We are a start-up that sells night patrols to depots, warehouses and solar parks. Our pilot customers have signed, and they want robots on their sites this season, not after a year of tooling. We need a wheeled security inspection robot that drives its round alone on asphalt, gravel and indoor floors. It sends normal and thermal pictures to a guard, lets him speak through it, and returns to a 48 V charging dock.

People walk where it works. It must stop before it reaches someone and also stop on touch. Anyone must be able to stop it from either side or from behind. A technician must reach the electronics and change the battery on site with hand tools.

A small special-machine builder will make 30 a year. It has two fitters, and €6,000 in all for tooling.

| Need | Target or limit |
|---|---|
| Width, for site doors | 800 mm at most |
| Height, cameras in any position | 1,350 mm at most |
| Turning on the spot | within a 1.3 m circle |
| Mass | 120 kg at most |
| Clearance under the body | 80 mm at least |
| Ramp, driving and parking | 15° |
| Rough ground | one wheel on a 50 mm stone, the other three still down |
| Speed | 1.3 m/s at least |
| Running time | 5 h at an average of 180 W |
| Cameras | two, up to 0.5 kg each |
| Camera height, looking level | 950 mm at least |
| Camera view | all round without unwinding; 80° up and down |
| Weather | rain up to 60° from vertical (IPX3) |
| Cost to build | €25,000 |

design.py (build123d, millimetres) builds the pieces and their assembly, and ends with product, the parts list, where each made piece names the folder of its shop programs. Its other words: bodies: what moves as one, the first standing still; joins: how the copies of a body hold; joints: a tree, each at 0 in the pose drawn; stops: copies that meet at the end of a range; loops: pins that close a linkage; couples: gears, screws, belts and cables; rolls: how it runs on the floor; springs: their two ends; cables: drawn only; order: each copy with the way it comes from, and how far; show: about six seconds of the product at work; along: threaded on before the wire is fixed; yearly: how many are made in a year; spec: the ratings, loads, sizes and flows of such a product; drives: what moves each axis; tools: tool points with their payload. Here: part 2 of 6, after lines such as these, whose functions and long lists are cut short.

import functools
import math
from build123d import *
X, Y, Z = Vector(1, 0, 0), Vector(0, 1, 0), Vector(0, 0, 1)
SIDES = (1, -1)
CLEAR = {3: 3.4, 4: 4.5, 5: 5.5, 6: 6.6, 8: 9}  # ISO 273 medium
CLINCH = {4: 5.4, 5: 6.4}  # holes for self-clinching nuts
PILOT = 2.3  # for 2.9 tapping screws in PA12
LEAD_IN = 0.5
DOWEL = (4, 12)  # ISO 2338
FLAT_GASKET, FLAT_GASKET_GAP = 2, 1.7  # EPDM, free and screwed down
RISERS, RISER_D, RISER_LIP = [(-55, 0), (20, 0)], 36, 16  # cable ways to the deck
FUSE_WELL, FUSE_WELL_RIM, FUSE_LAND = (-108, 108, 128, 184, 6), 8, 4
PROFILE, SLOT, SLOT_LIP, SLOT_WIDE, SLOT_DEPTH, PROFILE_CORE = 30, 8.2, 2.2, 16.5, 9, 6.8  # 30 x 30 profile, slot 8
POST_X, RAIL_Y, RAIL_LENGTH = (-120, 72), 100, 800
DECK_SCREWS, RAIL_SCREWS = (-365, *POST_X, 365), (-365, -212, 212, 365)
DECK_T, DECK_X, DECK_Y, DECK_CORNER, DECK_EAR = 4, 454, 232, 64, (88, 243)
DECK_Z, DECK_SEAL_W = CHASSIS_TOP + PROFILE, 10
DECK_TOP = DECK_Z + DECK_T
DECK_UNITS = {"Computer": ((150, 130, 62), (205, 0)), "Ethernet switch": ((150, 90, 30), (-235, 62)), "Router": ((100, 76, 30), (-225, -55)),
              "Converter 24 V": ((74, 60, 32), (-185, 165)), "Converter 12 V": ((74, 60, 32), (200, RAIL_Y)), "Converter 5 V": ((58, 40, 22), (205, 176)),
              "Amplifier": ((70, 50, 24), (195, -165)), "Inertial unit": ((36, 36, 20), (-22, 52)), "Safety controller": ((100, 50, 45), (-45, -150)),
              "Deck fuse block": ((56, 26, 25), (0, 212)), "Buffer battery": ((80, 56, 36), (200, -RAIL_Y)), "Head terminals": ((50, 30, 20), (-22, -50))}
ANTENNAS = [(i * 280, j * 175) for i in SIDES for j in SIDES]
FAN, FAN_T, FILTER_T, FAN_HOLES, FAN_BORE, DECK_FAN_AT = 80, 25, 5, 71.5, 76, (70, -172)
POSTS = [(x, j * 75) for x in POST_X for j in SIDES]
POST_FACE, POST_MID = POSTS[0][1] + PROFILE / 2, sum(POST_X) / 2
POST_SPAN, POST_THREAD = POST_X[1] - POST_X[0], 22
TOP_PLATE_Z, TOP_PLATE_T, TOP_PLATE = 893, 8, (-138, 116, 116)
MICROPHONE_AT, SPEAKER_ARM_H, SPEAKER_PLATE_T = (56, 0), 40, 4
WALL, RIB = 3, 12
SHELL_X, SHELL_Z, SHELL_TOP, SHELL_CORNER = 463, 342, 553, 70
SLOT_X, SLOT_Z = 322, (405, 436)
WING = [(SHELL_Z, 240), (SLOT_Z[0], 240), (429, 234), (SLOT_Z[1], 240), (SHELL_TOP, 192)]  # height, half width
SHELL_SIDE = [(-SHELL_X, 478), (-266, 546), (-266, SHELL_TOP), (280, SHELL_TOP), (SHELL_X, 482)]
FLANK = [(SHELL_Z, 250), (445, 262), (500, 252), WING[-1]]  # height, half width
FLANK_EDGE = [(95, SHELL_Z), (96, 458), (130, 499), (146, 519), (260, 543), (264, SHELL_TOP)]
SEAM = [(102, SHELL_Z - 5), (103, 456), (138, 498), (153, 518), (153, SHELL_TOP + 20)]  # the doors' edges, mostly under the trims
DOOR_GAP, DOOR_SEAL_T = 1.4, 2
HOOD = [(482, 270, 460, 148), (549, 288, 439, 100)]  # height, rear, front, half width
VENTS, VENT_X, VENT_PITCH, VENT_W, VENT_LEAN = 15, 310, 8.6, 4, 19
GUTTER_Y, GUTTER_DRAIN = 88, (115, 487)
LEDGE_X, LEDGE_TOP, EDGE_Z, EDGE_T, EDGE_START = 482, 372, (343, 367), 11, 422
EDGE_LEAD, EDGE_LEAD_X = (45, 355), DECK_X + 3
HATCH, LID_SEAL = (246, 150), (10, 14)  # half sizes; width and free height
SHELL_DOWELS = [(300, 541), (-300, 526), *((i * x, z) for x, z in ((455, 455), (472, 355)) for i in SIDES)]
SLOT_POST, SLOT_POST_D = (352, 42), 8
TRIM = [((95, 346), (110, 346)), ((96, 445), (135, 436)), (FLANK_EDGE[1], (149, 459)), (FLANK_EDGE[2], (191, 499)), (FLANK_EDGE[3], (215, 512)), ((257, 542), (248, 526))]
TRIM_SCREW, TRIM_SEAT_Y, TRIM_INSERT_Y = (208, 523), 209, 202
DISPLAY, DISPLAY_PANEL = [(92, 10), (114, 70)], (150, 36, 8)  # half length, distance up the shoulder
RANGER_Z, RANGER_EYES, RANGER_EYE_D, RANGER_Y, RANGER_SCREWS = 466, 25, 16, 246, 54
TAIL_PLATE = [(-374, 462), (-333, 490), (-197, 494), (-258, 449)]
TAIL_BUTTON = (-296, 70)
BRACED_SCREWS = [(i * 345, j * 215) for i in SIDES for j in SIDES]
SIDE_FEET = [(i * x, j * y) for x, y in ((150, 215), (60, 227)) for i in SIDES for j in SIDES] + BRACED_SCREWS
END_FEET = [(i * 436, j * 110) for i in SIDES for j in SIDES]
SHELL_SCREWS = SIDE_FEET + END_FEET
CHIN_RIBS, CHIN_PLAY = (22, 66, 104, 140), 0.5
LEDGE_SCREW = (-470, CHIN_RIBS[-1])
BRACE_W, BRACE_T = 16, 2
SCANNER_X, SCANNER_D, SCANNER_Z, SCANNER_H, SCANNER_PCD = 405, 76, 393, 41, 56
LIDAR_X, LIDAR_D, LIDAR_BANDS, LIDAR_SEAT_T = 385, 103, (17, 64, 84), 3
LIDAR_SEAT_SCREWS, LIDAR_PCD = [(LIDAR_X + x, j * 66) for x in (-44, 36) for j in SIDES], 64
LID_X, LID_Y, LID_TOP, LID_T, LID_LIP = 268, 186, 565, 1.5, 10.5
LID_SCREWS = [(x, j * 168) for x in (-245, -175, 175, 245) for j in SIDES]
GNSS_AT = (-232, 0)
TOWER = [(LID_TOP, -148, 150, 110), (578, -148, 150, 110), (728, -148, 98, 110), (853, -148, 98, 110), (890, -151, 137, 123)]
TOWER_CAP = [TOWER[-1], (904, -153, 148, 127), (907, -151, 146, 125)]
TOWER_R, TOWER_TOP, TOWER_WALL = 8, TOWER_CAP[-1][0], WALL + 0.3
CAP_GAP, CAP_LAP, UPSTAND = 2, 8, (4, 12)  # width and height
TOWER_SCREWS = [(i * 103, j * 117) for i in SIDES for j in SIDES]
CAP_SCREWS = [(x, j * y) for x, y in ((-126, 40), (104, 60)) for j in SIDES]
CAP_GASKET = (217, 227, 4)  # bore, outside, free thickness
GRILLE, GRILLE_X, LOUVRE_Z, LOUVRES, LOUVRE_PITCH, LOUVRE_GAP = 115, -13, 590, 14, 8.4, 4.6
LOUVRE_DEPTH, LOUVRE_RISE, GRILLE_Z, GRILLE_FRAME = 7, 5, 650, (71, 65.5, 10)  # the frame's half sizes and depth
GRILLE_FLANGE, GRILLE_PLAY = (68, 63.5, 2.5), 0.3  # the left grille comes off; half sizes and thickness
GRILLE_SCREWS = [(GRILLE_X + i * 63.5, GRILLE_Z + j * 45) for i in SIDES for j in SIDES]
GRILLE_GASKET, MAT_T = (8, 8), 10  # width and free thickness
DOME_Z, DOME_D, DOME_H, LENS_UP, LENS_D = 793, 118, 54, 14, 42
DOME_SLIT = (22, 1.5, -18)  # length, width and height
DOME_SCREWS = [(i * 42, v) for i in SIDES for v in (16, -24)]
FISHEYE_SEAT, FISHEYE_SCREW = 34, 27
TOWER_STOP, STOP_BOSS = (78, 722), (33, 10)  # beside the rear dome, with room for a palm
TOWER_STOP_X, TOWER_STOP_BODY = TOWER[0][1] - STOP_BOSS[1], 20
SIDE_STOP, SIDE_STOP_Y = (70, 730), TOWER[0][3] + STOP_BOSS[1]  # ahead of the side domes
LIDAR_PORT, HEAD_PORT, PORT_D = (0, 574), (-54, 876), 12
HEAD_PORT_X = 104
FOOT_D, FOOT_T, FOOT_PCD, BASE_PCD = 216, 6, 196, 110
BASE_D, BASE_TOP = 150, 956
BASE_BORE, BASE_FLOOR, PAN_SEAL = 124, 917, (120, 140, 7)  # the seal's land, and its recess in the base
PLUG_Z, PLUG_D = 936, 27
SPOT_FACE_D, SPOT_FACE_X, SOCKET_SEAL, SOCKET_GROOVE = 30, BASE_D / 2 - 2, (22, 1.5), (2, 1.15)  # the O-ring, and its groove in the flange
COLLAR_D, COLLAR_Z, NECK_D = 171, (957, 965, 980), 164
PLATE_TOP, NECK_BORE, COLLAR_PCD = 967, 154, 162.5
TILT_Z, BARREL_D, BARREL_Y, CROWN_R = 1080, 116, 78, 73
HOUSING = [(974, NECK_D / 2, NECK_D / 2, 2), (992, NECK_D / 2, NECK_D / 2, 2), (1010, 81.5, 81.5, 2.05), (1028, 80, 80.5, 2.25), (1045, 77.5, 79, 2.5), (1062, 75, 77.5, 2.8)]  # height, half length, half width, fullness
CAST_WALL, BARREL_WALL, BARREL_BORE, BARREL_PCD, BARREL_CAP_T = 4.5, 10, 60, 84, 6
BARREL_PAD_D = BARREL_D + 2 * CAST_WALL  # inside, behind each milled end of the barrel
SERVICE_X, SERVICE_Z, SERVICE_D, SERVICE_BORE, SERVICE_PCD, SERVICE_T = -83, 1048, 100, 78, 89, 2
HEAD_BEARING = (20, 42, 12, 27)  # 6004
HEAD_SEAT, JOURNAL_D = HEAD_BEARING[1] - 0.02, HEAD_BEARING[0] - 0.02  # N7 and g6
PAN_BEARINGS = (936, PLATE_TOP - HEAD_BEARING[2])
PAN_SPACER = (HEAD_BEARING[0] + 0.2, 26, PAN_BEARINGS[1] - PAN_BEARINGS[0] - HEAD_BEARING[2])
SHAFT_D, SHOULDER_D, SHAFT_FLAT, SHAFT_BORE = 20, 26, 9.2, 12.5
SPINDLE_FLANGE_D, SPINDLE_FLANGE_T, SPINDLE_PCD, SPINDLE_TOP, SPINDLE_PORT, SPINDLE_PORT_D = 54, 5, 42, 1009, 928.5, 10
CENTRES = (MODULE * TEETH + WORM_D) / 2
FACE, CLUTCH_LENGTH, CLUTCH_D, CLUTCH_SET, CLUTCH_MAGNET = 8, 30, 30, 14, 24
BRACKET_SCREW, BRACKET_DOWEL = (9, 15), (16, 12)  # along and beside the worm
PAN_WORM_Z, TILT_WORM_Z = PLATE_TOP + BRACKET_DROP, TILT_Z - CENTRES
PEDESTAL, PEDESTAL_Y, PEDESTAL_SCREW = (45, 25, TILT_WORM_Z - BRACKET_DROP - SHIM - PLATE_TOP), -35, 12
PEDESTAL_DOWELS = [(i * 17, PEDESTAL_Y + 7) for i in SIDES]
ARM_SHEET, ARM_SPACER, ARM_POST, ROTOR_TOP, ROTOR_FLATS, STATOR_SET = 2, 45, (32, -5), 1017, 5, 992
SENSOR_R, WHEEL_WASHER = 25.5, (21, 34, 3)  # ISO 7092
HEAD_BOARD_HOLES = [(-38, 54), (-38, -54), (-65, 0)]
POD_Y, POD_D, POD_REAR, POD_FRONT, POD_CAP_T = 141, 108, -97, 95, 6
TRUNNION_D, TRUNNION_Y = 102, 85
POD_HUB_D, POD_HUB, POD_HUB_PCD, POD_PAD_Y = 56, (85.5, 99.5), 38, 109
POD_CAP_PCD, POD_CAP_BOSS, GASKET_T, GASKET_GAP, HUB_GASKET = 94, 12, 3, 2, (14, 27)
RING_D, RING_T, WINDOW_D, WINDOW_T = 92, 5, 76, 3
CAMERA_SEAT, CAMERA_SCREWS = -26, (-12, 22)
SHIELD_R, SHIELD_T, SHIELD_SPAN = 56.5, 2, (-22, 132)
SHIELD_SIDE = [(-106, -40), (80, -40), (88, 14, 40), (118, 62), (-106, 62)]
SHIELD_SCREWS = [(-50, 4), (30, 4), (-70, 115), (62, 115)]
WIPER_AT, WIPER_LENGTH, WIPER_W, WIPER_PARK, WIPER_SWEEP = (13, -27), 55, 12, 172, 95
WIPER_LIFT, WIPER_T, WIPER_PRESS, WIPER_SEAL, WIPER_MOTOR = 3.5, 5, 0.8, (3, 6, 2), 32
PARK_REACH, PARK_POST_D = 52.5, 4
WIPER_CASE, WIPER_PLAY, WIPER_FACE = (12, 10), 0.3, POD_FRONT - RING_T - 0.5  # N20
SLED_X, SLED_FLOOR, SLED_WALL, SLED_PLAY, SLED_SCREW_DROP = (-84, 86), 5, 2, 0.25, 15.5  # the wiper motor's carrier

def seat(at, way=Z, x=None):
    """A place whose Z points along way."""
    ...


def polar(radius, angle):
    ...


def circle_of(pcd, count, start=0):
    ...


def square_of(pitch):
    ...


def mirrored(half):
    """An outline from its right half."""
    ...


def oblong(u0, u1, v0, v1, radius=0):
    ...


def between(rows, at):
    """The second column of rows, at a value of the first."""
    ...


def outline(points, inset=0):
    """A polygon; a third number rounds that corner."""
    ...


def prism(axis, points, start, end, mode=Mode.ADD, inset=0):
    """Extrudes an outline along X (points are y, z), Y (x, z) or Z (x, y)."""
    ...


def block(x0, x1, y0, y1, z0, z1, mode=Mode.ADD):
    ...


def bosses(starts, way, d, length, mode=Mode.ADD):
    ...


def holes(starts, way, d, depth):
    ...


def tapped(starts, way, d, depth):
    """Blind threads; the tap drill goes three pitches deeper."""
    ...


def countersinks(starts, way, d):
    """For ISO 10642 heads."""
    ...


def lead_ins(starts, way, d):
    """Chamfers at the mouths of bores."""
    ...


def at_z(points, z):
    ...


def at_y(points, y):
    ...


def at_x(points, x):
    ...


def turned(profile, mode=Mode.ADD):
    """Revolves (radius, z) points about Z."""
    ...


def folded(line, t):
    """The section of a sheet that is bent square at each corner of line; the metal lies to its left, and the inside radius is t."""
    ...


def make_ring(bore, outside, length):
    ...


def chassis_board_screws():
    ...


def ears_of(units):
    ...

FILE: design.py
# ---------------------------------------------------------------- deck and tower frame

def profile_section():
    """One face with its slot, turned four times."""
    h = PROFILE / 2
    half = [(SLOT / 2 - 0.2, h - SLOT_DEPTH), (SLOT_WIDE / 2, h - 4.6), (SLOT_WIDE / 2, h - SLOT_LIP), (SLOT / 2, h - SLOT_LIP), (SLOT / 2, h), (h - 1, h)]
    face = [*reversed(half), *((-u, v) for u, v in half)]
    turns = [lambda u, v: (u, v), lambda u, v: (-v, u), lambda u, v: (-u, -v), lambda u, v: (v, -u)]
    return [turn(*p) for turn in turns for p in face]


def make_rail(length=RAIL_LENGTH):
    with BuildPart() as rail:
        prism(Z, profile_section(), 0, length)
        holes([(0, 0, 0)], Z, PROFILE_CORE, length)
    return rail.part


def make_tower_post():
    length = TOP_PLATE_Z - DECK_TOP
    with BuildPart() as post:
        add(make_rail(length))
        holes([(0, 0, 0)], Z, 8, POST_THREAD)
        holes([(0, 0, length)], -Z, 8, POST_THREAD)
    return post.part


def scanner_screws():
    return [(end * (SCANNER_X + u), v) for end in SIDES for u, v in circle_of(SCANNER_PCD, 3)]


def deck_fan_screws():
    return [(DECK_FAN_AT[0] + u, DECK_FAN_AT[1] + v) for u, v in square_of(FAN_HOLES)]


def deck_outline():
    quarter = [(DECK_X, DECK_Y - DECK_CORNER), (DECK_X - DECK_CORNER, DECK_Y), (DECK_EAR[0], DECK_Y), DECK_EAR]
    return mirrored([*((x, -y) for x, y in reversed(quarter)), *quarter])


def make_deck_plate():
    intake = [(DECK_FAN_AT[0] + u, DECK_FAN_AT[1] + v) for pcd, count in ((40, 10), (64, 16)) for u, v in circle_of(pcd, count)]
    with BuildPart() as deck:
        prism(Z, deck_outline(), 0, DECK_T)
        prism(Z, oblong(*FUSE_WELL), 0, DECK_T, Mode.SUBTRACT)
        for points, d in (([(x, j * RAIL_Y) for x in DECK_SCREWS for j in SIDES], CLEAR[6]), (POSTS, CLEAR[8]), (SHELL_SCREWS, CLEAR[5]), (RISERS, RISER_D), (intake, 8),
                          (scanner_screws(), CLEAR[3]), (chassis_board_screws(), 3), (ANTENNAS, 6), (deck_fan_screws() + ears_of(DECK_UNITS), 4)):
            holes(at_z(points, 0), Z, d, DECK_T)
    return deck.part


def make_scanner_stand():
    height = SCANNER_Z - DECK_TOP
    with BuildPart() as stand:
        turned(oblong(SCANNER_PCD / 2 - 5, SCANNER_PCD / 2 + 5, 0, height))
        block(-SCANNER_PCD, 0, -7, 7, 0, height - 4, Mode.SUBTRACT)
        holes(at_z(circle_of(SCANNER_PCD, 3), 0), Z, CLEAR[3], height)
    return stand.part


def grille_square():
    """About the middle of a speaker plate."""
    x, half = GRILLE_X - POST_MID, GRILLE / 2
    return oblong(x - half, x + half, -half, half)


def make_speaker_plate():
    """Ties two posts and closes the room behind a grille; one carries the speaker, the other the fan."""
    reach, arm = (POST_SPAN + PROFILE) / 2, SPEAKER_ARM_H / 2
    with BuildPart() as plate:
        prism(Z, oblong(-reach, reach, -arm, arm, 5), 0, SPEAKER_PLATE_T)
        prism(Z, grille_square(), 0, SPEAKER_PLATE_T, inset=-GRILLE_GASKET[0])
        holes([(0, 0, 0)], Z, FAN_BORE, SPEAKER_PLATE_T)
        holes(at_z(square_of(FAN_HOLES), 0), Z, 4, SPEAKER_PLATE_T)
        holes([(i * POST_SPAN / 2, 0, 0) for i in SIDES], Z, CLEAR[6], SPEAKER_PLATE_T)
        holes([(*MICROPHONE_AT, 0)], Z, 10, SPEAKER_PLATE_T)
    return plate.part


def make_grille_gasket():
    """Between a speaker plate and the grille's frame, so that no air or rain passes beside the plate."""
    width, t = GRILLE_GASKET
    with BuildPart() as gasket:
        prism(Z, grille_square(), 0, t, inset=-width)
        prism(Z, grille_square(), 0, t, Mode.SUBTRACT)
    return gasket.part


def make_top_plate():
    rear, front, half = TOP_PLATE
    with BuildPart() as plate:
        prism(Z, oblong(rear, front, -half, half, 10), 0, TOP_PLATE_T)
        holes(at_z(POSTS, 0), Z, CLEAR[8], TOP_PLATE_T)
        countersinks(at_z(POSTS, TOP_PLATE_T), -Z, 8)
        holes(at_z(circle_of(FOOT_PCD, 4), 0), Z, 6, TOP_PLATE_T)
        holes(at_z(CAP_SCREWS, 0), Z, 4, TOP_PLATE_T)
        holes([(0, 0, 0)], Z, BASE_PCD + 14, TOP_PLATE_T)
    return plate.part


# ---------------------------------------------------------------- shell

def shoulder_plane():
    """On the left flank's upper facet: X along the robot, Y up the slope, Z outward."""
    (z0, y0), (z1, y1) = FLANK[2:]
    return Plane(origin=(0, y0, z0), x_dir=-X, z_dir=(0, z1 - z0, y0 - y1))


def wing_plane():
    """On the left wing's upper facet, likewise."""
    (z0, y0), (z1, y1) = WING[3:]
    return Plane(origin=(0, y0, z0), x_dir=-X, z_dir=(0, z1 - z0, y0 - y1))


def tail_plane():
    """On the tail's slope, at the left button."""
    (x0, z0), (x1, z1) = SHELL_SIDE[:2]
    return Plane(origin=(*TAIL_BUTTON, between(SHELL_SIDE[:2], TAIL_BUTTON[0])), x_dir=Y, z_dir=(z0 - z1, 0, x1 - x0))


def shell_plan(half_width, length=SHELL_X):
    corner = SHELL_CORNER + length - SHELL_X
    return mirrored([(length - corner, -half_width), (length, corner - half_width), (length, half_width - corner), (length - corner, half_width)])


@functools.cache
def shell_form(inset=0):
    """The shell's outer body; with inset, the room inside it, which is open below."""
    floor = SHELL_Z - 3 * inset
    with BuildPart() as form:
        # Wings
        loft([Plane.XY.offset(floor if z == SHELL_Z else z) * outline(shell_plan(y), inset * 1.1) for z, y in WING], ruled=True)
        prism(Y, [(SHELL_X, floor - inset), (-SHELL_X, floor - inset), *SHELL_SIDE], -300, 300, Mode.INTERSECT, inset)
        # Raised flanks
        with BuildPart():
            prism(X, mirrored([(FLANK[0][1], floor - inset), *((y, z) for z, y in FLANK[1:])]), -300, 300, inset=inset)
            edge = FLANK_EDGE[1:] if inset < RIB else [*FLANK_EDGE[1:4], (FLANK_EDGE[3][0], SHELL_TOP)]
            prism(Y, mirrored([(FLANK_EDGE[0][0], floor - inset), *edge]), -300, 300, Mode.INTERSECT, inset)
        # Lidar hood
        with BuildPart():
            loft([Plane.XY.offset(z) * outline(oblong(rear, front, -y, y), inset * 1.2) for z, rear, front, y in HOOD], ruled=True)
            block(0, 500, -300, 300, 0, HOOD[1][0] - inset, Mode.INTERSECT)
        # Chin and tail ledge, which carry the safety edges
        if inset < RIB:
            with BuildPart():
                prism(Z, shell_plan(WING[0][1], LEDGE_X), floor, SLOT_Z[0], inset=inset * 1.1)
                prism(Y, [(-LEDGE_X, floor - inset), (LEDGE_X, floor - inset), (LEDGE_X, LEDGE_TOP + 6), (SHELL_X, SLOT_Z[0] - 1), (SHELL_X - 30, SLOT_Z[0] - 1), (SHELL_X - 30, LEDGE_TOP), (-LEDGE_X, LEDGE_TOP)], -300, 300, Mode.INTERSECT, inset)
        # Scanner slots
        for end in SIDES:
            block(end * (SLOT_X - inset), end * 500, -300, 300, SLOT_Z[0] - inset, SLOT_Z[1] + inset, Mode.SUBTRACT)
    return form.part


def seam_region(end):
    """The side outline of the nose (1) or the tail (-1)."""
    return [(end * x, z) for x, z in SEAM] + [(end * 500, SEAM[-1][1]), (end * 500, SEAM[0][1])]


@functools.cache
def left_shell():
    """The left half of the shell in one. Nose and tail are each two prints, bonded rib to rib; the flanks are doors."""
    flange = DECK_TOP + GASKET_GAP
    with BuildPart() as room:
        add(shell_form(WALL))
        with BuildPart(mode=Mode.SUBTRACT):
            # Ribs at the seams
            block(-500, 500, -WALL, WALL, SHELL_Z - 20, SHELL_TOP)
            for end in SIDES:
                prism(Y, [(end * (x + WALL), z) for x, z in SEAM] + [(end * (x - WALL), z) for x, z in reversed(SEAM)], 0, 300)
            add(shell_form(RIB), mode=Mode.SUBTRACT)
            block(-DECK_X - 2, DECK_X + 2, -DECK_Y - 2, DECK_Y + 2, SHELL_Z - 20, DECK_TOP + 1, Mode.SUBTRACT)
            # Screw bosses and pads
            for x, y in SIDE_FEET:
                prism(X, [(y - 8, DECK_TOP), (y + 32, DECK_TOP), (y + 32, DECK_TOP + 28), (y - 8, DECK_TOP + 12)], x - 8, x + 8)
            for x, y in END_FEET:
                prism(Y, [(x + math.copysign(1, x) * u, DECK_TOP + v) for u, v in ((-8, 0), (44, 0), (44, 24), (-8, 12))], y - 7, y + 7)
            # A flange lies over the deck's rim all round, with room under it for the foam
            with BuildPart(mode=Mode.SUBTRACT):
                prism(Z, deck_outline(), DECK_TOP, flange, inset=-2)
                prism(Z, deck_outline(), DECK_TOP, flange, Mode.SUBTRACT, DECK_SEAL_W)
            with BuildPart():
                block(-500, 500, -300, 300, flange, flange + WALL)
                prism(Z, deck_outline(), flange, flange + WALL, Mode.SUBTRACT, DECK_SEAL_W)
            # Ribs pass a push on the safety edges to the deck's ends
            for end in SIDES:
                for y in CHIN_RIBS:
                    block(end * (DECK_X + CHIN_PLAY), end * LEDGE_X, y - WALL / 2, y + WALL / 2, SHELL_Z, flange)
            bosses(at_z(LIDAR_SEAT_SCREWS, HOOD[1][0]), -Z, 11, 10)
            bosses([(end * TRIM_SCREW[0], TRIM_SEAT_Y, TRIM_SCREW[1]) for end in SIDES], -Y, 9, 17)
            block(-RANGER_SCREWS / 2 - 5, RANGER_SCREWS / 2 + 5, RANGER_Y, 270, RANGER_Z - 12, RANGER_Z + 12)
            extrude(shoulder_plane() * outline(mirrored(DISPLAY), -4), -2 * WALL)
            bosses(at_y(SHELL_DOWELS, 0), Y, 8, 9)
            # Behind the hood's vents a gutter and a baffle lead the rain out again; air passes over the baffle
            prism(Y, [*SHELL_SIDE[3:], *((x, z - WALL) for x, z in SHELL_SIDE[:2:-1])], GUTTER_Y, HOOD[0][3] + WALL)
            prism(Y, [(VENT_X, between(SHELL_SIDE[3:], VENT_X) - 1), (SHELL_X, SHELL_SIDE[4][1] - 1), (SHELL_X, HOOD[1][0] - RIB), (VENT_X + 20, HOOD[1][0] - RIB)], GUTTER_Y, GUTTER_Y + WALL)
    with BuildPart() as shell:
        add(shell_form())
        add(room.part, mode=Mode.SUBTRACT)
        block(-500, 500, 0, 300, 0, 600, Mode.INTERSECT)
        prism(Z, oblong(-HATCH[0], HATCH[0], -HATCH[1], HATCH[1], 20), SHELL_TOP - 2 * RIB, SHELL_TOP, Mode.SUBTRACT)
        lid_seats = [p for p in LID_SCREWS if p[1] > 0]
        bosses(at_z(lid_seats, SHELL_TOP), Z, 12, LID_TOP - LID_T - SHELL_TOP)
        holes(at_z(lid_seats, LID_TOP - LID_T), -Z, 5, 9)
        holes(at_z(SHELL_SCREWS, DECK_TOP), Z, 6, 10)
        holes([(end * SCANNER_X, 0, SLOT_Z[0]) for end in SIDES], -Z, SCANNER_D + 4, RIB + 1)
        bosses([(end * SLOT_POST[0], SLOT_POST[1], SLOT_Z[0]) for end in SIDES], Z, SLOT_POST_D, SLOT_Z[1] - SLOT_Z[0])
        holes(at_y(SHELL_DOWELS, 0), Y, 3.2, 7)
        for end in SIDES:
            holes([(end * TRIM_SCREW[0], TRIM_INSERT_Y, TRIM_SCREW[1])], Y, 5, TRIM_SEAT_Y - TRIM_INSERT_Y)
            holes([(end * TRIM_SCREW[0], TRIM_INSERT_Y, TRIM_SCREW[1])], -Y, 4, 7.5)
            holes(at_x([EDGE_LEAD], end * LEDGE_X), -end * X, 4, 2 * WALL)
            holes([(end * EDGE_LEAD_X, EDGE_LEAD[0], flange)], Z, 3, WALL)  # potted round the lead
    return shell.part


@functools.cache
def make_left_nose():
    with BuildPart() as nose:
        add(left_shell())
        prism(Y, seam_region(1), 0, 300, Mode.INTERSECT)
        # Vents in the hood's cheek
        top, lean = HOOD[1][0] - WALL - 0.5, math.tan(math.radians(VENT_LEAN))
        for k in range(VENTS):
            x = VENT_X + k * VENT_PITCH
            foot = between(SHELL_SIDE[3:], x + 0.15 * (x - VENT_X)) + 2
            run = (top - foot) * lean
            prism(Y, [(x, top), (x + VENT_W, top), (x + VENT_W + run, foot), (x + run, foot)], HOOD[1][3] - 2, 160, Mode.SUBTRACT)
        holes(at_x([GUTTER_DRAIN], SHELL_X), -X, 4, 4 * WALL)
        # The slit in the wing is blind
        slope = 1 / wing_plane().y_dir.Z
        extrude(wing_plane() * outline([(-x, (between(SHELL_SIDE[3:], x) - drop - WING[3][0]) * slope) for x, drop in ((318, 5), (354, 5), (354, 8), (318, 8))]), -WALL / 2, mode=Mode.SUBTRACT)
        # Lidar seat
        holes(at_z(LIDAR_SEAT_SCREWS, HOOD[1][0]), -Z, 5, 8)
    return nose.part


@functools.cache
def make_left_tail():
    with BuildPart() as tail:
        add(left_shell())
        prism(Y, seam_region(-1), 0, 300, Mode.INTERSECT)
        holes([tail_plane().origin], -tail_plane().z_dir, 16.2, 2 * WALL)
        bosses([(*LEDGE_SCREW, LEDGE_TOP)], -Z, 8, 13)
        holes([(*LEDGE_SCREW, LEDGE_TOP)], -Z, PILOT, 11)
    return tail.part


def other_hand(part):
    with BuildPart() as other:
        add(part)
        mirror(about=Plane.XZ, mode=Mode.REPLACE)
    return other.part


def make_right_nose():
    return other_hand(make_left_nose())


def make_right_tail():
    return other_hand(make_left_tail())


def make_flank():
    with BuildPart() as flank:
        add(left_shell())
        prism(Y, mirrored(SEAM), 0, 300, Mode.INTERSECT, DOOR_GAP)
        # Recess for the window, and opening for the lit panel behind it
        extrude(shoulder_plane() * outline(mirrored(DISPLAY), -0.3), -WALL, mode=Mode.SUBTRACT)
        length, height, _ = DISPLAY_PANEL
        middle = (DISPLAY[0][1] + DISPLAY[1][1]) / 2
        extrude(shoulder_plane() * outline(oblong(-length / 2, length / 2, middle - height / 2, middle + height / 2), -0.5), -3 * WALL, mode=Mode.SUBTRACT)
        # Ultrasonic ranger
        holes([(i * RANGER_EYES / 2, RANGER_Y, RANGER_Z) for i in SIDES], Y, RANGER_EYE_D + 0.6, 20)
        holes([(i * RANGER_SCREWS / 2, RANGER_Y, RANGER_Z) for i in SIDES], Y, PILOT, 9)
    return flank.part


@functools.cache
def make_left_door_seal():
    """Foam tape on the rib of the nose or the tail. Its upper end turns up to the shell's top, where the lid's seal presses on it"""
    near, far = ([(x + shift, z) for x, z in SEAM] for shift in (-DOOR_SEAL_T, 0))
    with BuildPart() as seal:
        prism(Y, near + far[::-1], HATCH[1], 300)
        add(shell_form(WALL), mode=Mode.INTERSECT)
        add(shell_form(RIB), mode=Mode.SUBTRACT)
        block(0, 300, 0, 300, 0, DECK_TOP + GASKET_GAP, Mode.SUBTRACT)
        block(near[-1][0], far[-1][0], HATCH[1], HATCH[1] + RIB - WALL, SHELL_TOP - RIB, SHELL_TOP)
    return seal.part


def make_right_door_seal():
    return other_hand(make_left_door_seal())


def make_rim_tape(x0, x1, y0):
    """Foam tape under the shell's flange, which presses it on the deck's rim; its lengths butt at the doors' seams"""
    with BuildPart() as tape:
        prism(Z, deck_outline(), 0, GASKET_T)
        prism(Z, deck_outline(), 0, GASKET_T, Mode.SUBTRACT, DECK_SEAL_W)
        block(x0, x1, y0, 300, 0, GASKET_T, Mode.INTERSECT)
    return tape.part


def make_deck_seal():
    return make_rim_tape(SEAM[0][0], 500, -300)


def make_sill_seal():
    return make_rim_tape(-SEAM[0][0], SEAM[0][0], 0)


def make_shell_brace():
    """Hangs on a shell screw and carries the shell's rim; Y outward."""
    reach, drop = WING[0][1] + 1 - BRACED_SCREWS[0][1], SHELL_Z - BRACE_T - DECK_Z
    with BuildPart() as brace:
        prism(X, folded([(-8, -BRACE_T), (9, -BRACE_T), (9, drop), (reach, drop)], BRACE_T), -BRACE_W / 2, BRACE_W / 2)
        holes([(0, 0, 0)], -Z, CLEAR[5], BRACE_T)
    return brace.part


@functools.cache
def make_left_trim():
    """The black band that falls from the flank's edge to the arch of the wing."""
    rungs = []
    for (x0, z0), (x1, z1) in TRIM:
        crest, foot = Vector(x0, between(FLANK, z0) - 0.5, z0), Vector(x1, between([WING[0], *WING[3:]], z1) + 4, z1)
        rungs.append(Edge.make_line(crest - (foot - crest) * 0.04, foot + (foot - crest) * 0.1))
    with BuildPart() as trim:
        add([Solid.extrude(Face.make_surface_from_curves(a, b), -40 * Y) for a, b in zip(rungs, rungs[1:])])
        with BuildSketch(Plane.XZ):
            with BuildLine():
                arch = [(TRIM[0][1][0], TRIM[0][1][1] + 1), TRIM[2][1], (TRIM[-1][1][0] - 2, TRIM[-1][1][1])]
                ThreePointArc(*arch)
                Polyline(arch[-1], (TRIM[-1][0][0] - 2, SHELL_TOP), (FLANK_EDGE[0][0] - 5, SHELL_TOP), (FLANK_EDGE[0][0] - 5, arch[0][1]), arch[0])
            make_face()
        extrude(amount=300, dir=Y, mode=Mode.INTERSECT)
        prism(Y, mirrored(FLANK_EDGE), 0, 300, Mode.SUBTRACT, -0.3)
        add(shell_form(), mode=Mode.SUBTRACT)
        holes([(TRIM_SCREW[0], TRIM_SEAT_Y, TRIM_SCREW[1])], Y, 6.5, 20)
        holes([(TRIM_SCREW[0], TRIM_SEAT_Y, TRIM_SCREW[1])], -Y, CLEAR[3], 20)
    return trim.part


def make_right_trim():
    return other_hand(make_left_trim())


def make_display_window():
    with BuildPart() as window:
        prism(Z, mirrored(DISPLAY), -WALL, 0)
    return window.part


def make_tail_plate():
    """Acrylic insert that carries the maker's name."""
    slope = 1 / wing_plane().y_dir.Z
    with BuildPart() as plate:
        prism(Z, [(-x, (z - WING[3][0]) * slope, 1) for x, z in TAIL_PLATE], 0, 1)
    return plate.part


def lid_opening():
    return oblong(POSTS[0][0] - 20, TOWER[0][2] - 12, -POST_FACE - 12, POST_FACE + 12, 3)


def make_lid():
    lip, flat = LID_TOP - LID_LIP, 2 * LID_T
    with BuildPart() as lid:
        prism(X, folded([(LID_Y, lip), (LID_Y, LID_TOP), (-LID_Y, LID_TOP), (-LID_Y, lip)], LID_T), flat - LID_X, LID_X - flat)
        prism(Y, folded([(LID_X, lip), (LID_X, LID_TOP), (-LID_X, LID_TOP), (-LID_X, lip)], LID_T), 2 * flat - LID_Y, LID_Y - 2 * flat)
        prism(Z, lid_opening(), lip, LID_TOP, Mode.SUBTRACT)
        holes(at_z(LID_SCREWS, LID_TOP), -Z, CLEAR[4], LID_T)
        holes(at_z(TOWER_SCREWS, LID_TOP), -Z, CLINCH[4], LID_T)
        holes(at_z([GNSS_AT], LID_TOP), -Z, 12.5, LID_T)
    return lid.part


def make_lid_seal():
    """Stands round the hatch, between shell and lid"""
    width, height = LID_SEAL
    edge = oblong(-HATCH[0], HATCH[0], -HATCH[1], HATCH[1], 20)
    with BuildPart() as seal:
        prism(Z, edge, 0, height, inset=-width)
        prism(Z, edge, 0, height, Mode.SUBTRACT)
    return seal.part


def make_upstand():
    """Bonded round the lid's opening: rain that gets under the tower's wall or through its louvres runs out again"""
    width, height = UPSTAND
    with BuildPart() as upstand:
        prism(Z, lid_opening(), LID_TOP, LID_TOP + height, inset=-width)
        prism(Z, lid_opening(), LID_TOP, LID_TOP + height, Mode.SUBTRACT)
        prism(X, oblong(-4.5, 4.5, LIDAR_PORT[1] - 4.5, LID_TOP + 2 * height, 4), 0, TOWER[0][2], Mode.SUBTRACT)
    return upstand.part


def make_lidar_seat():
    """Lies on the hood's closed roof; the lidar's screws are sunk in its underside"""
    with BuildPart() as plate:
        prism(Z, oblong(-54, 52, -75, 75, 8), 0, LIDAR_SEAT_T)
        holes([(x - LIDAR_X, y, 0) for x, y in LIDAR_SEAT_SCREWS], Z, CLEAR[4], LIDAR_SEAT_T)
        holes(at_z(circle_of(LIDAR_PCD, 3), 0), Z, CLEAR[4], LIDAR_SEAT_T)
        countersinks(at_z(circle_of(LIDAR_PCD, 3), 0), Z, 4)
    return plate.part


# ---------------------------------------------------------------- tower

def tower_form(rows, inset=0):
    with BuildPart() as form:
        loft([Plane.XY.offset(z) * outline(oblong(rear + inset, front - inset, inset - y, y - inset, TOWER_R - inset)) for z, rear, front, y in rows], ruled=True)
    return form.part


def dome_planes():
    """On the four walls of the tower's waist: Y up, Z outward."""
    _, rear, front, y = TOWER[2]
    middle = (rear + front) / 2
    return [Plane(origin=(*at, DOME_Z), x_dir=Z.cross(way), z_dir=way) for at, way in (((middle, -y), -Y), ((front, 0), X), ((middle, y), Y), ((rear, 0), -X))]


def tower_stops():
    """The outer faces of their bosses, behind, left and right, and the ways they look."""
    return [(Vector(TOWER_STOP_X, *TOWER_STOP), -X), *((Vector(SIDE_STOP[0], j * SIDE_STOP_Y, SIDE_STOP[1]), j * Y) for j in SIDES)]


def about_grille(u, v, radius=0):
    return oblong(GRILLE_X - u, GRILLE_X + u, GRILLE_Z - v, GRILLE_Z + v, radius)


def cut_louvres(side):
    """They rise inward, and so shed the rain; the lowest drains the room behind."""
    outer, inner, gap = side * TOWER[0][3], side * (TOWER[0][3] - LOUVRE_DEPTH), LOUVRE_GAP / 2
    for k in range(LOUVRES):
        z = LOUVRE_Z + k * LOUVRE_PITCH
        prism(X, [(outer, z - gap), (outer, z + gap), (inner, z + LOUVRE_RISE + gap), (inner, z + LOUVRE_RISE - gap)], GRILLE_X - GRILLE / 2, GRILLE_X + GRILLE / 2, Mode.SUBTRACT)


def make_tower_cover():
    half, (top, rear, front, y) = TOWER[0][3], TOWER[-1]
    rim = oblong(rear, front, -y, y, TOWER_R)
    with BuildPart() as cover:
        add(tower_form(TOWER))
        prism(Z, oblong(-112, 112, -half - 13, half + 13, 5), LID_TOP, LID_TOP + WALL)
        add(tower_form(TOWER, TOWER_WALL), mode=Mode.SUBTRACT)
        # The rim stops short of the cap, and a spigot laps up inside it: cover and posts may differ in height
        block(-200, 200, -200, 200, top - CAP_GAP, top, Mode.SUBTRACT)
        with BuildPart():
            add(tower_form(TOWER, 1))
            block(-200, 200, -200, 200, top - CAP_GAP - WALL, top - CAP_GAP, Mode.INTERSECT)
            prism(Z, rim, top - CAP_GAP, top + CAP_LAP, inset=TOWER_WALL + 0.5)
            prism(Z, rim, top - 2 * CAP_GAP - WALL, top + CAP_LAP, Mode.SUBTRACT, TOWER_WALL + 2.5)
        holes(at_z(TOWER_SCREWS, LID_TOP), Z, CLEAR[4], WALL)
        # The grilles' frames; a ramp leads each over its gasket as the cover is lowered
        (u, v, depth), foot = GRILLE_FRAME, TOWER[1][0] + 1
        for side in SIDES:
            wall, back = side * (half - WALL), side * (half - depth)
            prism(X, [(wall, foot), (back, GRILLE_Z - v), (back, GRILLE_Z + v), (wall, GRILLE_Z + v)], GRILLE_X - u, GRILLE_X + u)
            cut_louvres(side)
            prism(Y, about_grille(GRILLE / 2, GRILLE / 2), back, side * (half - LOUVRE_DEPTH), Mode.SUBTRACT)
        # Opening and rebate for the filter grille
        u, v, t = GRILLE_FLANGE
        prism(Y, about_grille(GRILLE / 2, GRILLE / 2), half - depth, half, Mode.SUBTRACT)
        prism(Y, about_grille(u, v, 3), half - t, half, Mode.SUBTRACT, -GRILLE_PLAY)
        holes(at_y(GRILLE_SCREWS, half - t), -Y, 4, 5)
        # Camera domes
        for wall in dome_planes():
            screws = [wall.from_local_coords(p) for p in DOME_SCREWS]
            bosses([p - wall.z_dir for p in screws], -wall.z_dir, 8, 8)
            holes(screws, -wall.z_dir, PILOT, 9)
            holes([wall.from_local_coords((0, LENS_UP))], -wall.z_dir, 30, 2 * WALL)
        # The stops' hollow bosses
        for at, out in tower_stops():
            bosses([at], -out, STOP_BOSS[0], STOP_BOSS[1] + 1)
            holes([at - out * WALL], -out, STOP_BOSS[0] - 2 * WALL, STOP_BOSS[1] + WALL)
            holes([at], -out, 16.2, WALL)
        holes(at_x([LIDAR_PORT], TOWER[0][2] + 1), -X, PORT_D, 4 * WALL)
        with BuildPart():
            bosses(at_x([HEAD_PORT], HEAD_PORT_X), X, 18, 40)
            add(tower_form(TOWER, 1), mode=Mode.INTERSECT)
        holes(at_x([HEAD_PORT], HEAD_PORT_X), X, PORT_D, 40)
    return cover.part


def make_filter_grille():
    """Holds the mat on the fan's plate"""
    half, (u, v, t) = TOWER[0][3], GRILLE_FLANGE
    with BuildPart() as grille:
        prism(Y, about_grille(u, v, 3), half - t, half)
        prism(Y, about_grille(GRILLE / 2, GRILLE / 2), half - LOUVRE_DEPTH, half, inset=GRILLE_PLAY)
        cut_louvres(1)
        for i in SIDES:
            x = GRILLE_X + i * (GRILLE / 2 - GRILLE_PLAY)
            block(x, x - i * 2, half - LOUVRE_DEPTH, half - t, GRILLE_Z - GRILLE / 2 + GRILLE_PLAY, GRILLE_Z + GRILLE / 2 - GRILLE_PLAY)
        holes(at_y(GRILLE_SCREWS, half), -Y, CLEAR[3], t)
    return grille.part


def make_tower_cap():
    under, plate_top = TOWER_CAP[1][0], TOP_PLATE_Z + TOP_PLATE_T
    with BuildPart() as cap:
        add(tower_form(TOWER_CAP))
        add(tower_form(TOWER_CAP[:2], TOWER_WALL), mode=Mode.SUBTRACT)
        bosses(at_z(CAP_SCREWS, plate_top), Z, 12, under - plate_top)
        holes(at_z(CAP_SCREWS, plate_top), Z, CLEAR[4], 10)
        holes([(0, 0, plate_top)], Z, FOOT_D + 1, 10)
    return cap.part


def make_cap_gasket():
    return make_ring(*CAP_GASKET)

def make_camera_bezel():
    r = DOME_D / 2
    with BuildPart() as bezel:
        turned([(0, 0), (r, 0), (r - 1, DOME_H - 11, 22), (22, DOME_H, 60), (0, DOME_H)])
        bosses([(0, LENS_UP, FISHEYE_SEAT)], Z, LENS_D + 8, DOME_H + 4 - FISHEYE_SEAT)
        with BuildPart(mode=Mode.SUBTRACT):
            turned([(0, 0), (r - WALL, 0), (r - 1 - WALL, DOME_H - 13.5, 19), (21.5, DOME_H - WALL, 57), (0, DOME_H - WALL)])
            holes(at_z(DOME_SCREWS, 0), Z, 11, DOME_H)
            holes([(i * FISHEYE_SCREW, LENS_UP, FISHEYE_SEAT) for i in SIDES], Z, 8, DOME_H)
        holes([(0, LENS_UP, FISHEYE_SEAT)], Z, LENS_D + 0.6, DOME_H)
        # The slit under the lens is blind
        length, width, v = DOME_SLIT
        block(-length / 2, length / 2, v - width / 2, v + width / 2, DOME_H - 2, DOME_H, Mode.SUBTRACT)
        holes(at_z(DOME_SCREWS, 0), Z, 3.2, 5)
        holes(at_z(DOME_SCREWS, 5), Z, 7, DOME_H)
        holes([(i * FISHEYE_SCREW, LENS_UP, FISHEYE_SEAT) for i in SIDES], Z, PILOT, 9)
    return bezel.part


# ---------------------------------------------------------------- head housing and pods

def housing_section(z, a, b, n):
    """A superellipse of half length a and half width b: n = 2 is round, 3 is full."""
    ways = [polar(1, 15 * k) for k in range(24)]
    reach = [(abs(c) ** n + abs(s) ** n) ** (-1 / n) for c, s in ways]
    return Face(Wire([Edge.make_spline([(a * c * r, b * s * r, z) for (c, s), r in zip(ways, reach)], periodic=True, parameters=list(range(25)))]))


@functools.cache
def housing_form(wall=0):
    """The neck, which flows into a crown about the tilt axis."""
    rows = [(z, a - wall, b - wall, n) for z, a, b, n in HOUSING]
    for angle in range(0, 85, 14):
        a, rise = polar(CROWN_R - wall, angle)
        rows.append((TILT_Z + rise, a, (BARREL_Y - 1.5 - wall) * (a / (CROWN_R - wall)) ** 0.3, 3))
    with BuildPart() as form:
        loft([housing_section(*row) for row in rows])
    return form.part


def housing_room():
    """What the sand core leaves free."""
    with BuildPart() as room:
        add(housing_form(CAST_WALL))
        for side in SIDES:
            holes([(0, side * (BARREL_Y - BARREL_WALL), TILT_Z)], side * Y, BARREL_PAD_D, 20)
    return room.part


def barrel_screws(side, y):
    return [(u, side * y, TILT_Z + v) for u, v in circle_of(BARREL_PCD, 4, 45)]


def service_screws(x):
    return [(x, u, SERVICE_Z + v) for u, v in circle_of(SERVICE_PCD, 4, 45)]


def housing_blank():
    with BuildPart() as blank:
        add(housing_form())
        turned([(0, COLLAR_Z[1]), (COLLAR_D / 2, COLLAR_Z[1]), (COLLAR_D / 2, COLLAR_Z[2] - 1), (NECK_D / 2 - 1, COLLAR_Z[2] + 2), (0, COLLAR_Z[2] + 2)])
        bosses([(0, -BARREL_Y, TILT_Z)], Y, BARREL_D, 2 * BARREL_Y)
        with Locations(seat((SERVICE_X, 0, SERVICE_Z), X)):
            Cone(SERVICE_D / 2, SERVICE_D / 2 + 1, 30, align=(Align.CENTER, Align.CENTER, Align.MIN))
    return blank.part


def make_head_housing():
    with BuildPart() as housing:
        add(housing_blank())
        add(housing_room(), mode=Mode.SUBTRACT)
        holes([(0, 0, COLLAR_Z[1])], Z, NECK_BORE, HOUSING[0][0] + 1 - COLLAR_Z[1])
        holes([(0, -BARREL_Y, TILT_Z)], Y, BARREL_BORE, 2 * BARREL_Y)
        tapped(at_z(circle_of(COLLAR_PCD, 6), COLLAR_Z[1]), Z, 4, 9.5)
        for side in SIDES:
            holes([(0, side * BARREL_Y, TILT_Z)], side * Y, BARREL_D + 0.4, BARREL_CAP_T)
            holes(barrel_screws(side, BARREL_Y), -side * Y, 4, BARREL_WALL + 4)
            lead_ins([(0, side * BARREL_Y, TILT_Z)], -side * Y, BARREL_BORE)
        # Through the service opening the tilt mesh is checked and greased
        holes([(SERVICE_X, 0, SERVICE_Z)], X, SERVICE_BORE, 30)
        tapped(service_screws(SERVICE_X), X, 3, 7.5)
    return housing.part


def make_service_cover(bore=0, t=SERVICE_T):
    with BuildPart() as cover:
        turned(oblong(bore / 2, SERVICE_D / 2, 0, t))
        holes(at_z(circle_of(SERVICE_PCD, 4, 45), 0), Z, CLEAR[3], t)
    return cover.part


def make_service_gasket():
    return make_service_cover(SERVICE_BORE, FLAT_GASKET)


def on_pod(x, radius, angle):
    """A point about the left pod's axis; angle 0 is outward, 90 up."""
    u, v = polar(radius, angle)
    return Vector(x, POD_Y + u, v)


@functools.cache
def make_left_pod():
    r = POD_D / 2
    with BuildPart() as pod:
        bosses([(POD_REAR, POD_Y, 0)], X, POD_D, POD_FRONT - POD_REAR)
        fillet(pod.edges().sort_by(Axis.X)[-1], 4)
        bosses([(0, TRUNNION_Y, 0)], Y, TRUNNION_D, POD_Y - TRUNNION_Y)
        # The room inside, less the hub's pad, the camera's seat and the screw bosses
        with BuildPart(mode=Mode.SUBTRACT):
            bosses([(POD_REAR, POD_Y, 0)], X, POD_D - 2 * WALL, POD_FRONT - RING_T - WALL - POD_REAR)
            holes([(0, TRUNNION_Y, 0)], Y, POD_HUB_D + 8, POD_PAD_Y - TRUNNION_Y)
            block(CAMERA_SCREWS[0] - 8, CAMERA_SCREWS[1] + 8, POD_Y - 6, POD_Y + 6, -r, CAMERA_SEAT, Mode.SUBTRACT)
            holes([on_pod(POD_REAR, POD_CAP_PCD / 2, a) for a in (90, 210, 330)], X, POD_CAP_BOSS, 14)
            for x, a in SHIELD_SCREWS:
                holes([on_pod(x, r, a)], on_pod(0, 0, a) - on_pod(0, 1, a), 8, 11.5)
        holes([(POD_FRONT, POD_Y, 0)], -X, RING_D + 0.4, RING_T)
        holes([(POD_FRONT, POD_Y, 0)], -X, WINDOW_D + 4, 2 * RING_T)
        holes([on_pod(POD_REAR, POD_CAP_PCD / 2, a) for a in (90, 210, 330)], X, PILOT, 11)
        for x, a in SHIELD_SCREWS:
            holes([on_pod(x, r, a)], on_pod(0, 0, a) - on_pod(0, 1, a), PILOT, 9.5)
        # Hub socket, gasket seat, cable way and the way in for the set screw's key
        holes([(0, TRUNNION_Y, 0)], Y, POD_HUB_D + 0.4, POD_HUB[1] - TRUNNION_Y)
        holes([(0, POD_HUB[1], 0)], Y, HUB_GASKET[1] + 1, GASKET_GAP)
        holes([(0, TRUNNION_Y, 0)], Y, HUB_GASKET[0], POD_PAD_Y - TRUNNION_Y)
        holes(at_y(circle_of(POD_HUB_PCD, 3, 90), POD_HUB[1]), Y, 5, 8)
        holes([(0, sum(POD_HUB) / 2, 0)], -Z, 6, r)
        holes([(x, POD_Y, CAMERA_SEAT) for x in CAMERA_SCREWS], -Z, CLEAR[3], r)
        holes([(x, POD_Y, CAMERA_SEAT - 6) for x in CAMERA_SCREWS], -Z, 7.6, r)
    return pod.part


def sled_section(y, z, head):
    """Across the wiper's carrier, about the motor at y, z: its floor, or its head, which is open toward the camera's seat."""
    u, v = (size / 2 for size in WIPER_CASE)
    return oblong(y - u, y + u + SLED_WALL, z - v - SLED_FLOOR, z + v + SLED_WALL if head else z - v)


def make_wiper_carrier():
    """Slides in from the pod's rear with the motor, whose shaft passes through the seal in the window"""
    (rear, front), (y, z), (u, v) = SLED_X, WIPER_AT, (size / 2 for size in WIPER_CASE)
    with BuildPart() as sled:
        prism(X, sled_section(y, z, False), rear, front)
        prism(X, sled_section(y, z, True), WIPER_FACE - WIPER_MOTOR, front)
        block(rear, front, y - u, y + u + WIPER_PLAY, z - v, z + v + WIPER_PLAY, Mode.SUBTRACT)
        block(rear, rear + WALL, y - 4, y + 4, z - SLED_SCREW_DROP - 4, z - v)
        holes([(rear, y, z - SLED_SCREW_DROP)], X, 3.2, WALL)
    return sled.part


def make_right_pod():
    y, z = WIPER_AT[0] - POD_Y, WIPER_AT[1]
    mouth, wall = WIPER_FACE - 26, POD_FRONT - RING_T - WALL
    with BuildPart() as pod:
        add(other_hand(make_left_pod()))
        # Socket and screw boss for the wiper's carrier
        head = sled_section(y, z, True)
        prism(X, head, mouth, wall + 1, inset=-2.5)
        block(mouth, wall + 1, head[0][0], head[1][0], z - 21, head[0][1])
        prism(X, head, mouth, wall + 1, Mode.SUBTRACT, -SLED_PLAY)
        loft([Plane.YZ.offset(mouth + x) * outline(head, -SLED_PLAY - flare) for x, flare in ((0, 1), (2, 0))], ruled=True, mode=Mode.SUBTRACT)
        boss = SLED_X[0] + WALL
        block(boss, boss + 14, y - 4, y + 4, z - 23, z - SLED_SCREW_DROP + 4)
        holes([(boss, y, z - SLED_SCREW_DROP)], X, PILOT, 12)
        # The wiper finds its park against this post
        post = Vector(polar(PARK_REACH, WIPER_PARK)) + Vector(polar((WIPER_W + PARK_POST_D) / 2, WIPER_PARK + 90))
        bosses([(POD_FRONT - 2, y + post.X, z + post.Y)], X, PARK_POST_D, 2 + WIPER_LIFT + WIPER_T)
    return pod.part


def make_pod_cap():
    screws = circle_of(POD_CAP_PCD, 3, 90)
    with BuildPart() as cap:
        turned([(0, POD_CAP_T - WALL), (38, POD_CAP_T - WALL), (41, 0), (POD_D / 2, 0), (POD_D / 2, POD_CAP_T, 3), (0, POD_CAP_T)])
        bosses(at_z(screws, 0), -Z, 6, GASKET_GAP)
        holes(at_z(screws, -GASKET_GAP), Z, 3.2, 10)
        holes(at_z(screws, 3), Z, 6.2, 10)
    return cap.part


def make_pod_gasket():
    """Its ears go round the cap's screws."""
    screws = at_z(circle_of(POD_CAP_PCD, 3, 90), 0)
    with BuildPart() as gasket:
        turned(oblong(POD_D / 2 - 4, POD_D / 2 - 0.25, 0, GASKET_T))
        bosses(screws, Z, POD_CAP_BOSS + 0.6, GASKET_T)
        holes(screws, Z, 6.2, GASKET_T)
    return gasket.part


def make_hub_gasket():
    return make_ring(*HUB_GASKET, GASKET_T)


@functools.cache
def make_left_shield():
    rear, front = SHIELD_SIDE[0][0], SHIELD_SIDE[3][0]
    with BuildPart() as shield:
        bosses([(rear, POD_Y, 0)], X, 2 * (SHIELD_R + SHIELD_T), front - rear)
        holes([(rear, POD_Y, 0)], X, 2 * SHIELD_R, front - rear)
        fan = [on_pod(0, 150, SHIELD_SPAN[0] + (SHIELD_SPAN[1] - SHIELD_SPAN[0]) * k / 3) for k in range(4)]
        prism(X, [(POD_Y, 0), *((p.Y, p.Z) for p in fan)], rear, front, Mode.INTERSECT)
        prism(Y, SHIELD_SIDE, 0, 2 * POD_Y, Mode.INTERSECT)
        holes([(0, TRUNNION_Y, 0)], Y, TRUNNION_D + 4, POD_Y - TRUNNION_Y)
        for x, a in SHIELD_SCREWS:
            inward = on_pod(0, 0, a) - on_pod(0, 1, a)
            bosses([on_pod(x, SHIELD_R + 0.5, a)], inward, 9, SHIELD_R + 0.5 - POD_D / 2)
            holes([on_pod(x, SHIELD_R + SHIELD_T, a)], inward, 3.2, 6)
    return shield.part


def make_right_shield():
    return other_hand(make_left_shield())


def window_ring_profile():
    return [(WINDOW_D / 2 - 2, 0), (RING_D / 2 - LEAD_IN, 0), (RING_D / 2, LEAD_IN), (RING_D / 2, RING_T - LEAD_IN), (RING_D / 2 - LEAD_IN, RING_T),
            (WINDOW_D / 2 + 0.1, RING_T), (WINDOW_D / 2 + 0.1, RING_T - WINDOW_T), (WINDOW_D / 2 - 2, RING_T - WINDOW_T)]


def make_window_ring():
    with BuildPart() as ring:
        turned(window_ring_profile())
    return ring.part


def make_wiper_arm():
    """Along X from its shaft."""
    half = WIPER_W / 2
    with BuildPart() as arm:
        prism(Z, [(-half, -half, 5), (WIPER_LENGTH, -half, 2), (WIPER_LENGTH, half, 2), (-half, half, 5)], 0, WIPER_T)
        holes([(0, 0, 0)], Z, 3, WIPER_T)
        holes([(0, 0, WIPER_T / 2)], Y, 3, half)
    return arm.part


# ---------------------------------------------------------------- pan and tilt mechanism

def make_head_foot():
    with BuildPart() as foot:
        bosses([(0, 0, 0)], Z, FOOT_D, FOOT_T)
        holes(at_z(circle_of(FOOT_PCD, 4) + circle_of(BASE_PCD, 4, 45), 0), Z, CLEAR[6], FOOT_T)
    return foot.part


def pan_base_profiles():
    """Outside and bore, from the foot up."""
    r, top, floor, seal = BASE_D / 2, BASE_TOP - TOWER_TOP, BASE_FLOOR - TOWER_TOP, PAN_SEAL[1] / 2
    outside = [(r - LEAD_IN, 0), (r, LEAD_IN), (r, top - LEAD_IN), (r - LEAD_IN, top)]
    bore = [(SHAFT_D / 2, 0), (SHAFT_D / 2, floor - LEAD_IN), (SHAFT_D / 2 + LEAD_IN, floor), (BASE_BORE / 2, floor), (BASE_BORE / 2, top - PAN_SEAL[2]), (seal, top - PAN_SEAL[2]), (seal, top - LEAD_IN), (seal + LEAD_IN, top)]
    return outside, bore


def pan_drain():
    """Lets rain out of the seal's recess."""
    return 0, BASE_D / 2, BASE_TOP - PAN_SEAL[2] + 1.6 - TOWER_TOP


def make_pan_base():
    outside, bore = pan_base_profiles()
    with BuildPart() as base:
        turned(outside + bore[::-1])
        holes(at_z(circle_of(BASE_PCD, 4, 45), 0), Z, 6, BASE_FLOOR - TOWER_TOP)
        holes(at_z(circle_of(SPINDLE_PCD, 4, 45), 0), Z, 4, BASE_FLOOR - TOWER_TOP)
        holes([(BASE_D / 2, 0, PLUG_Z - TOWER_TOP)], -X, 20, 16)
        holes([(SPOT_FACE_X, 0, PLUG_Z - TOWER_TOP)], X, SPOT_FACE_D, BASE_D / 2 - SPOT_FACE_X)
        holes([pan_drain()], -Y, 3, (BASE_D - PAN_SEAL[1]) / 2 + 0.2)
    return base.part


def spindle_profile():
    """From the pilot up; Z = 0 is the base's floor."""
    r, shoulder, top = JOURNAL_D / 2, PAN_BEARINGS[0] - BASE_FLOOR, SPINDLE_TOP - BASE_FLOOR
    return [(r - LEAD_IN, -6), (r, -5.5), (r, 0), (SPINDLE_FLANGE_D / 2, 0), (SPINDLE_FLANGE_D / 2, SPINDLE_FLANGE_T), (SHOULDER_D / 2, SPINDLE_FLANGE_T), (SHOULDER_D / 2, shoulder), (r, shoulder), (r, top - 0.8), (r - 0.8, top)]


def make_pan_spindle():
    profile, flat = spindle_profile(), PAN_WORM_Z - CLUTCH_SET - BASE_FLOOR
    with BuildPart() as spindle:
        turned([(SHAFT_BORE / 2, profile[0][1]), *profile, (SHAFT_BORE / 2, profile[-1][1])])
        holes(at_z(circle_of(SPINDLE_PCD, 4, 45), 0), Z, CLEAR[4], SPINDLE_FLANGE_T)
        holes([(0, 0, SPINDLE_PORT - BASE_FLOOR)], X, SPINDLE_PORT_D, SHOULDER_D)
        holes([(0, 0, STATOR_SET - BASE_FLOOR)], X, 3, SHAFT_D)
        block(-SHAFT_D, -SHAFT_FLAT, -SHAFT_D, SHAFT_D, flat - 5, flat + 5, Mode.SUBTRACT)
    return spindle.part


def make_pan_spacer():
    """Takes the locknut's force past the balls; faced 0.01 under the plate's shoulder, it gives the pair a light preload."""
    return make_ring(*PAN_SPACER)


def pan_plate_profiles():
    """Outside and bore, from the boss up; Z = 0 is the top face."""
    low, mid, under, rim = (z - PLATE_TOP for z in (PAN_BEARINGS[0], PAN_BEARINGS[0] + HEAD_BEARING[2], *COLLAR_Z[:2]))
    seal, spigot, seat_r = PAN_SEAL[0] / 2, NECK_BORE / 2 - 0.05, HEAD_SEAT / 2
    outside = [(24, low), (24, mid), (seal - 1, mid), (seal, mid + 1), (seal, under), (COLLAR_D / 2 - LEAD_IN, under), (COLLAR_D / 2, under + LEAD_IN), (COLLAR_D / 2, rim), (spigot, rim), (spigot, -LEAD_IN), (spigot - LEAD_IN, 0)]
    bore = [(seat_r + LEAD_IN, low), (seat_r, low + LEAD_IN), (seat_r, mid), (17, mid), (17, -HEAD_BEARING[2]), (seat_r, -HEAD_BEARING[2]), (seat_r, -LEAD_IN), (seat_r + LEAD_IN, 0)]
    return outside, bore


def bracket_screws(side):
    """Beside the pan worm (1) or the tilt worm (-1)."""
    return [(i * BRACKET_SCREW[0], side * (CENTRES + BRACKET_SCREW[1])) for i in SIDES]


def bracket_dowel(side):
    return side * BRACKET_DOWEL[0], side * (CENTRES + BRACKET_DOWEL[1])


def pedestal_screws():
    return [(i * PEDESTAL_SCREW, PEDESTAL_Y) for i in SIDES]


def make_pan_plate():
    outside, bore = pan_plate_profiles()
    thick = -outside[1][1]
    with BuildPart() as plate:
        turned(outside + bore[::-1])
        holes(at_z(circle_of(COLLAR_PCD, 6), 0), -Z, CLEAR[4], thick)
        holes(at_z(pedestal_screws(), 0), -Z, CLEAR[5], thick)
        tapped(at_z(bracket_screws(1), 0), -Z, 5, 12)
        holes(at_z([bracket_dowel(1), *PEDESTAL_DOWELS], 0), -Z, DOWEL[0], DOWEL[1] / 2 + 1)
        tapped(at_z([ARM_POST], 0), -Z, 4, 9)
        tapped(at_z([*HEAD_BOARD_HOLES, (-SENSOR_R, 0)], 0), -Z, 3, 7)
    return plate.part
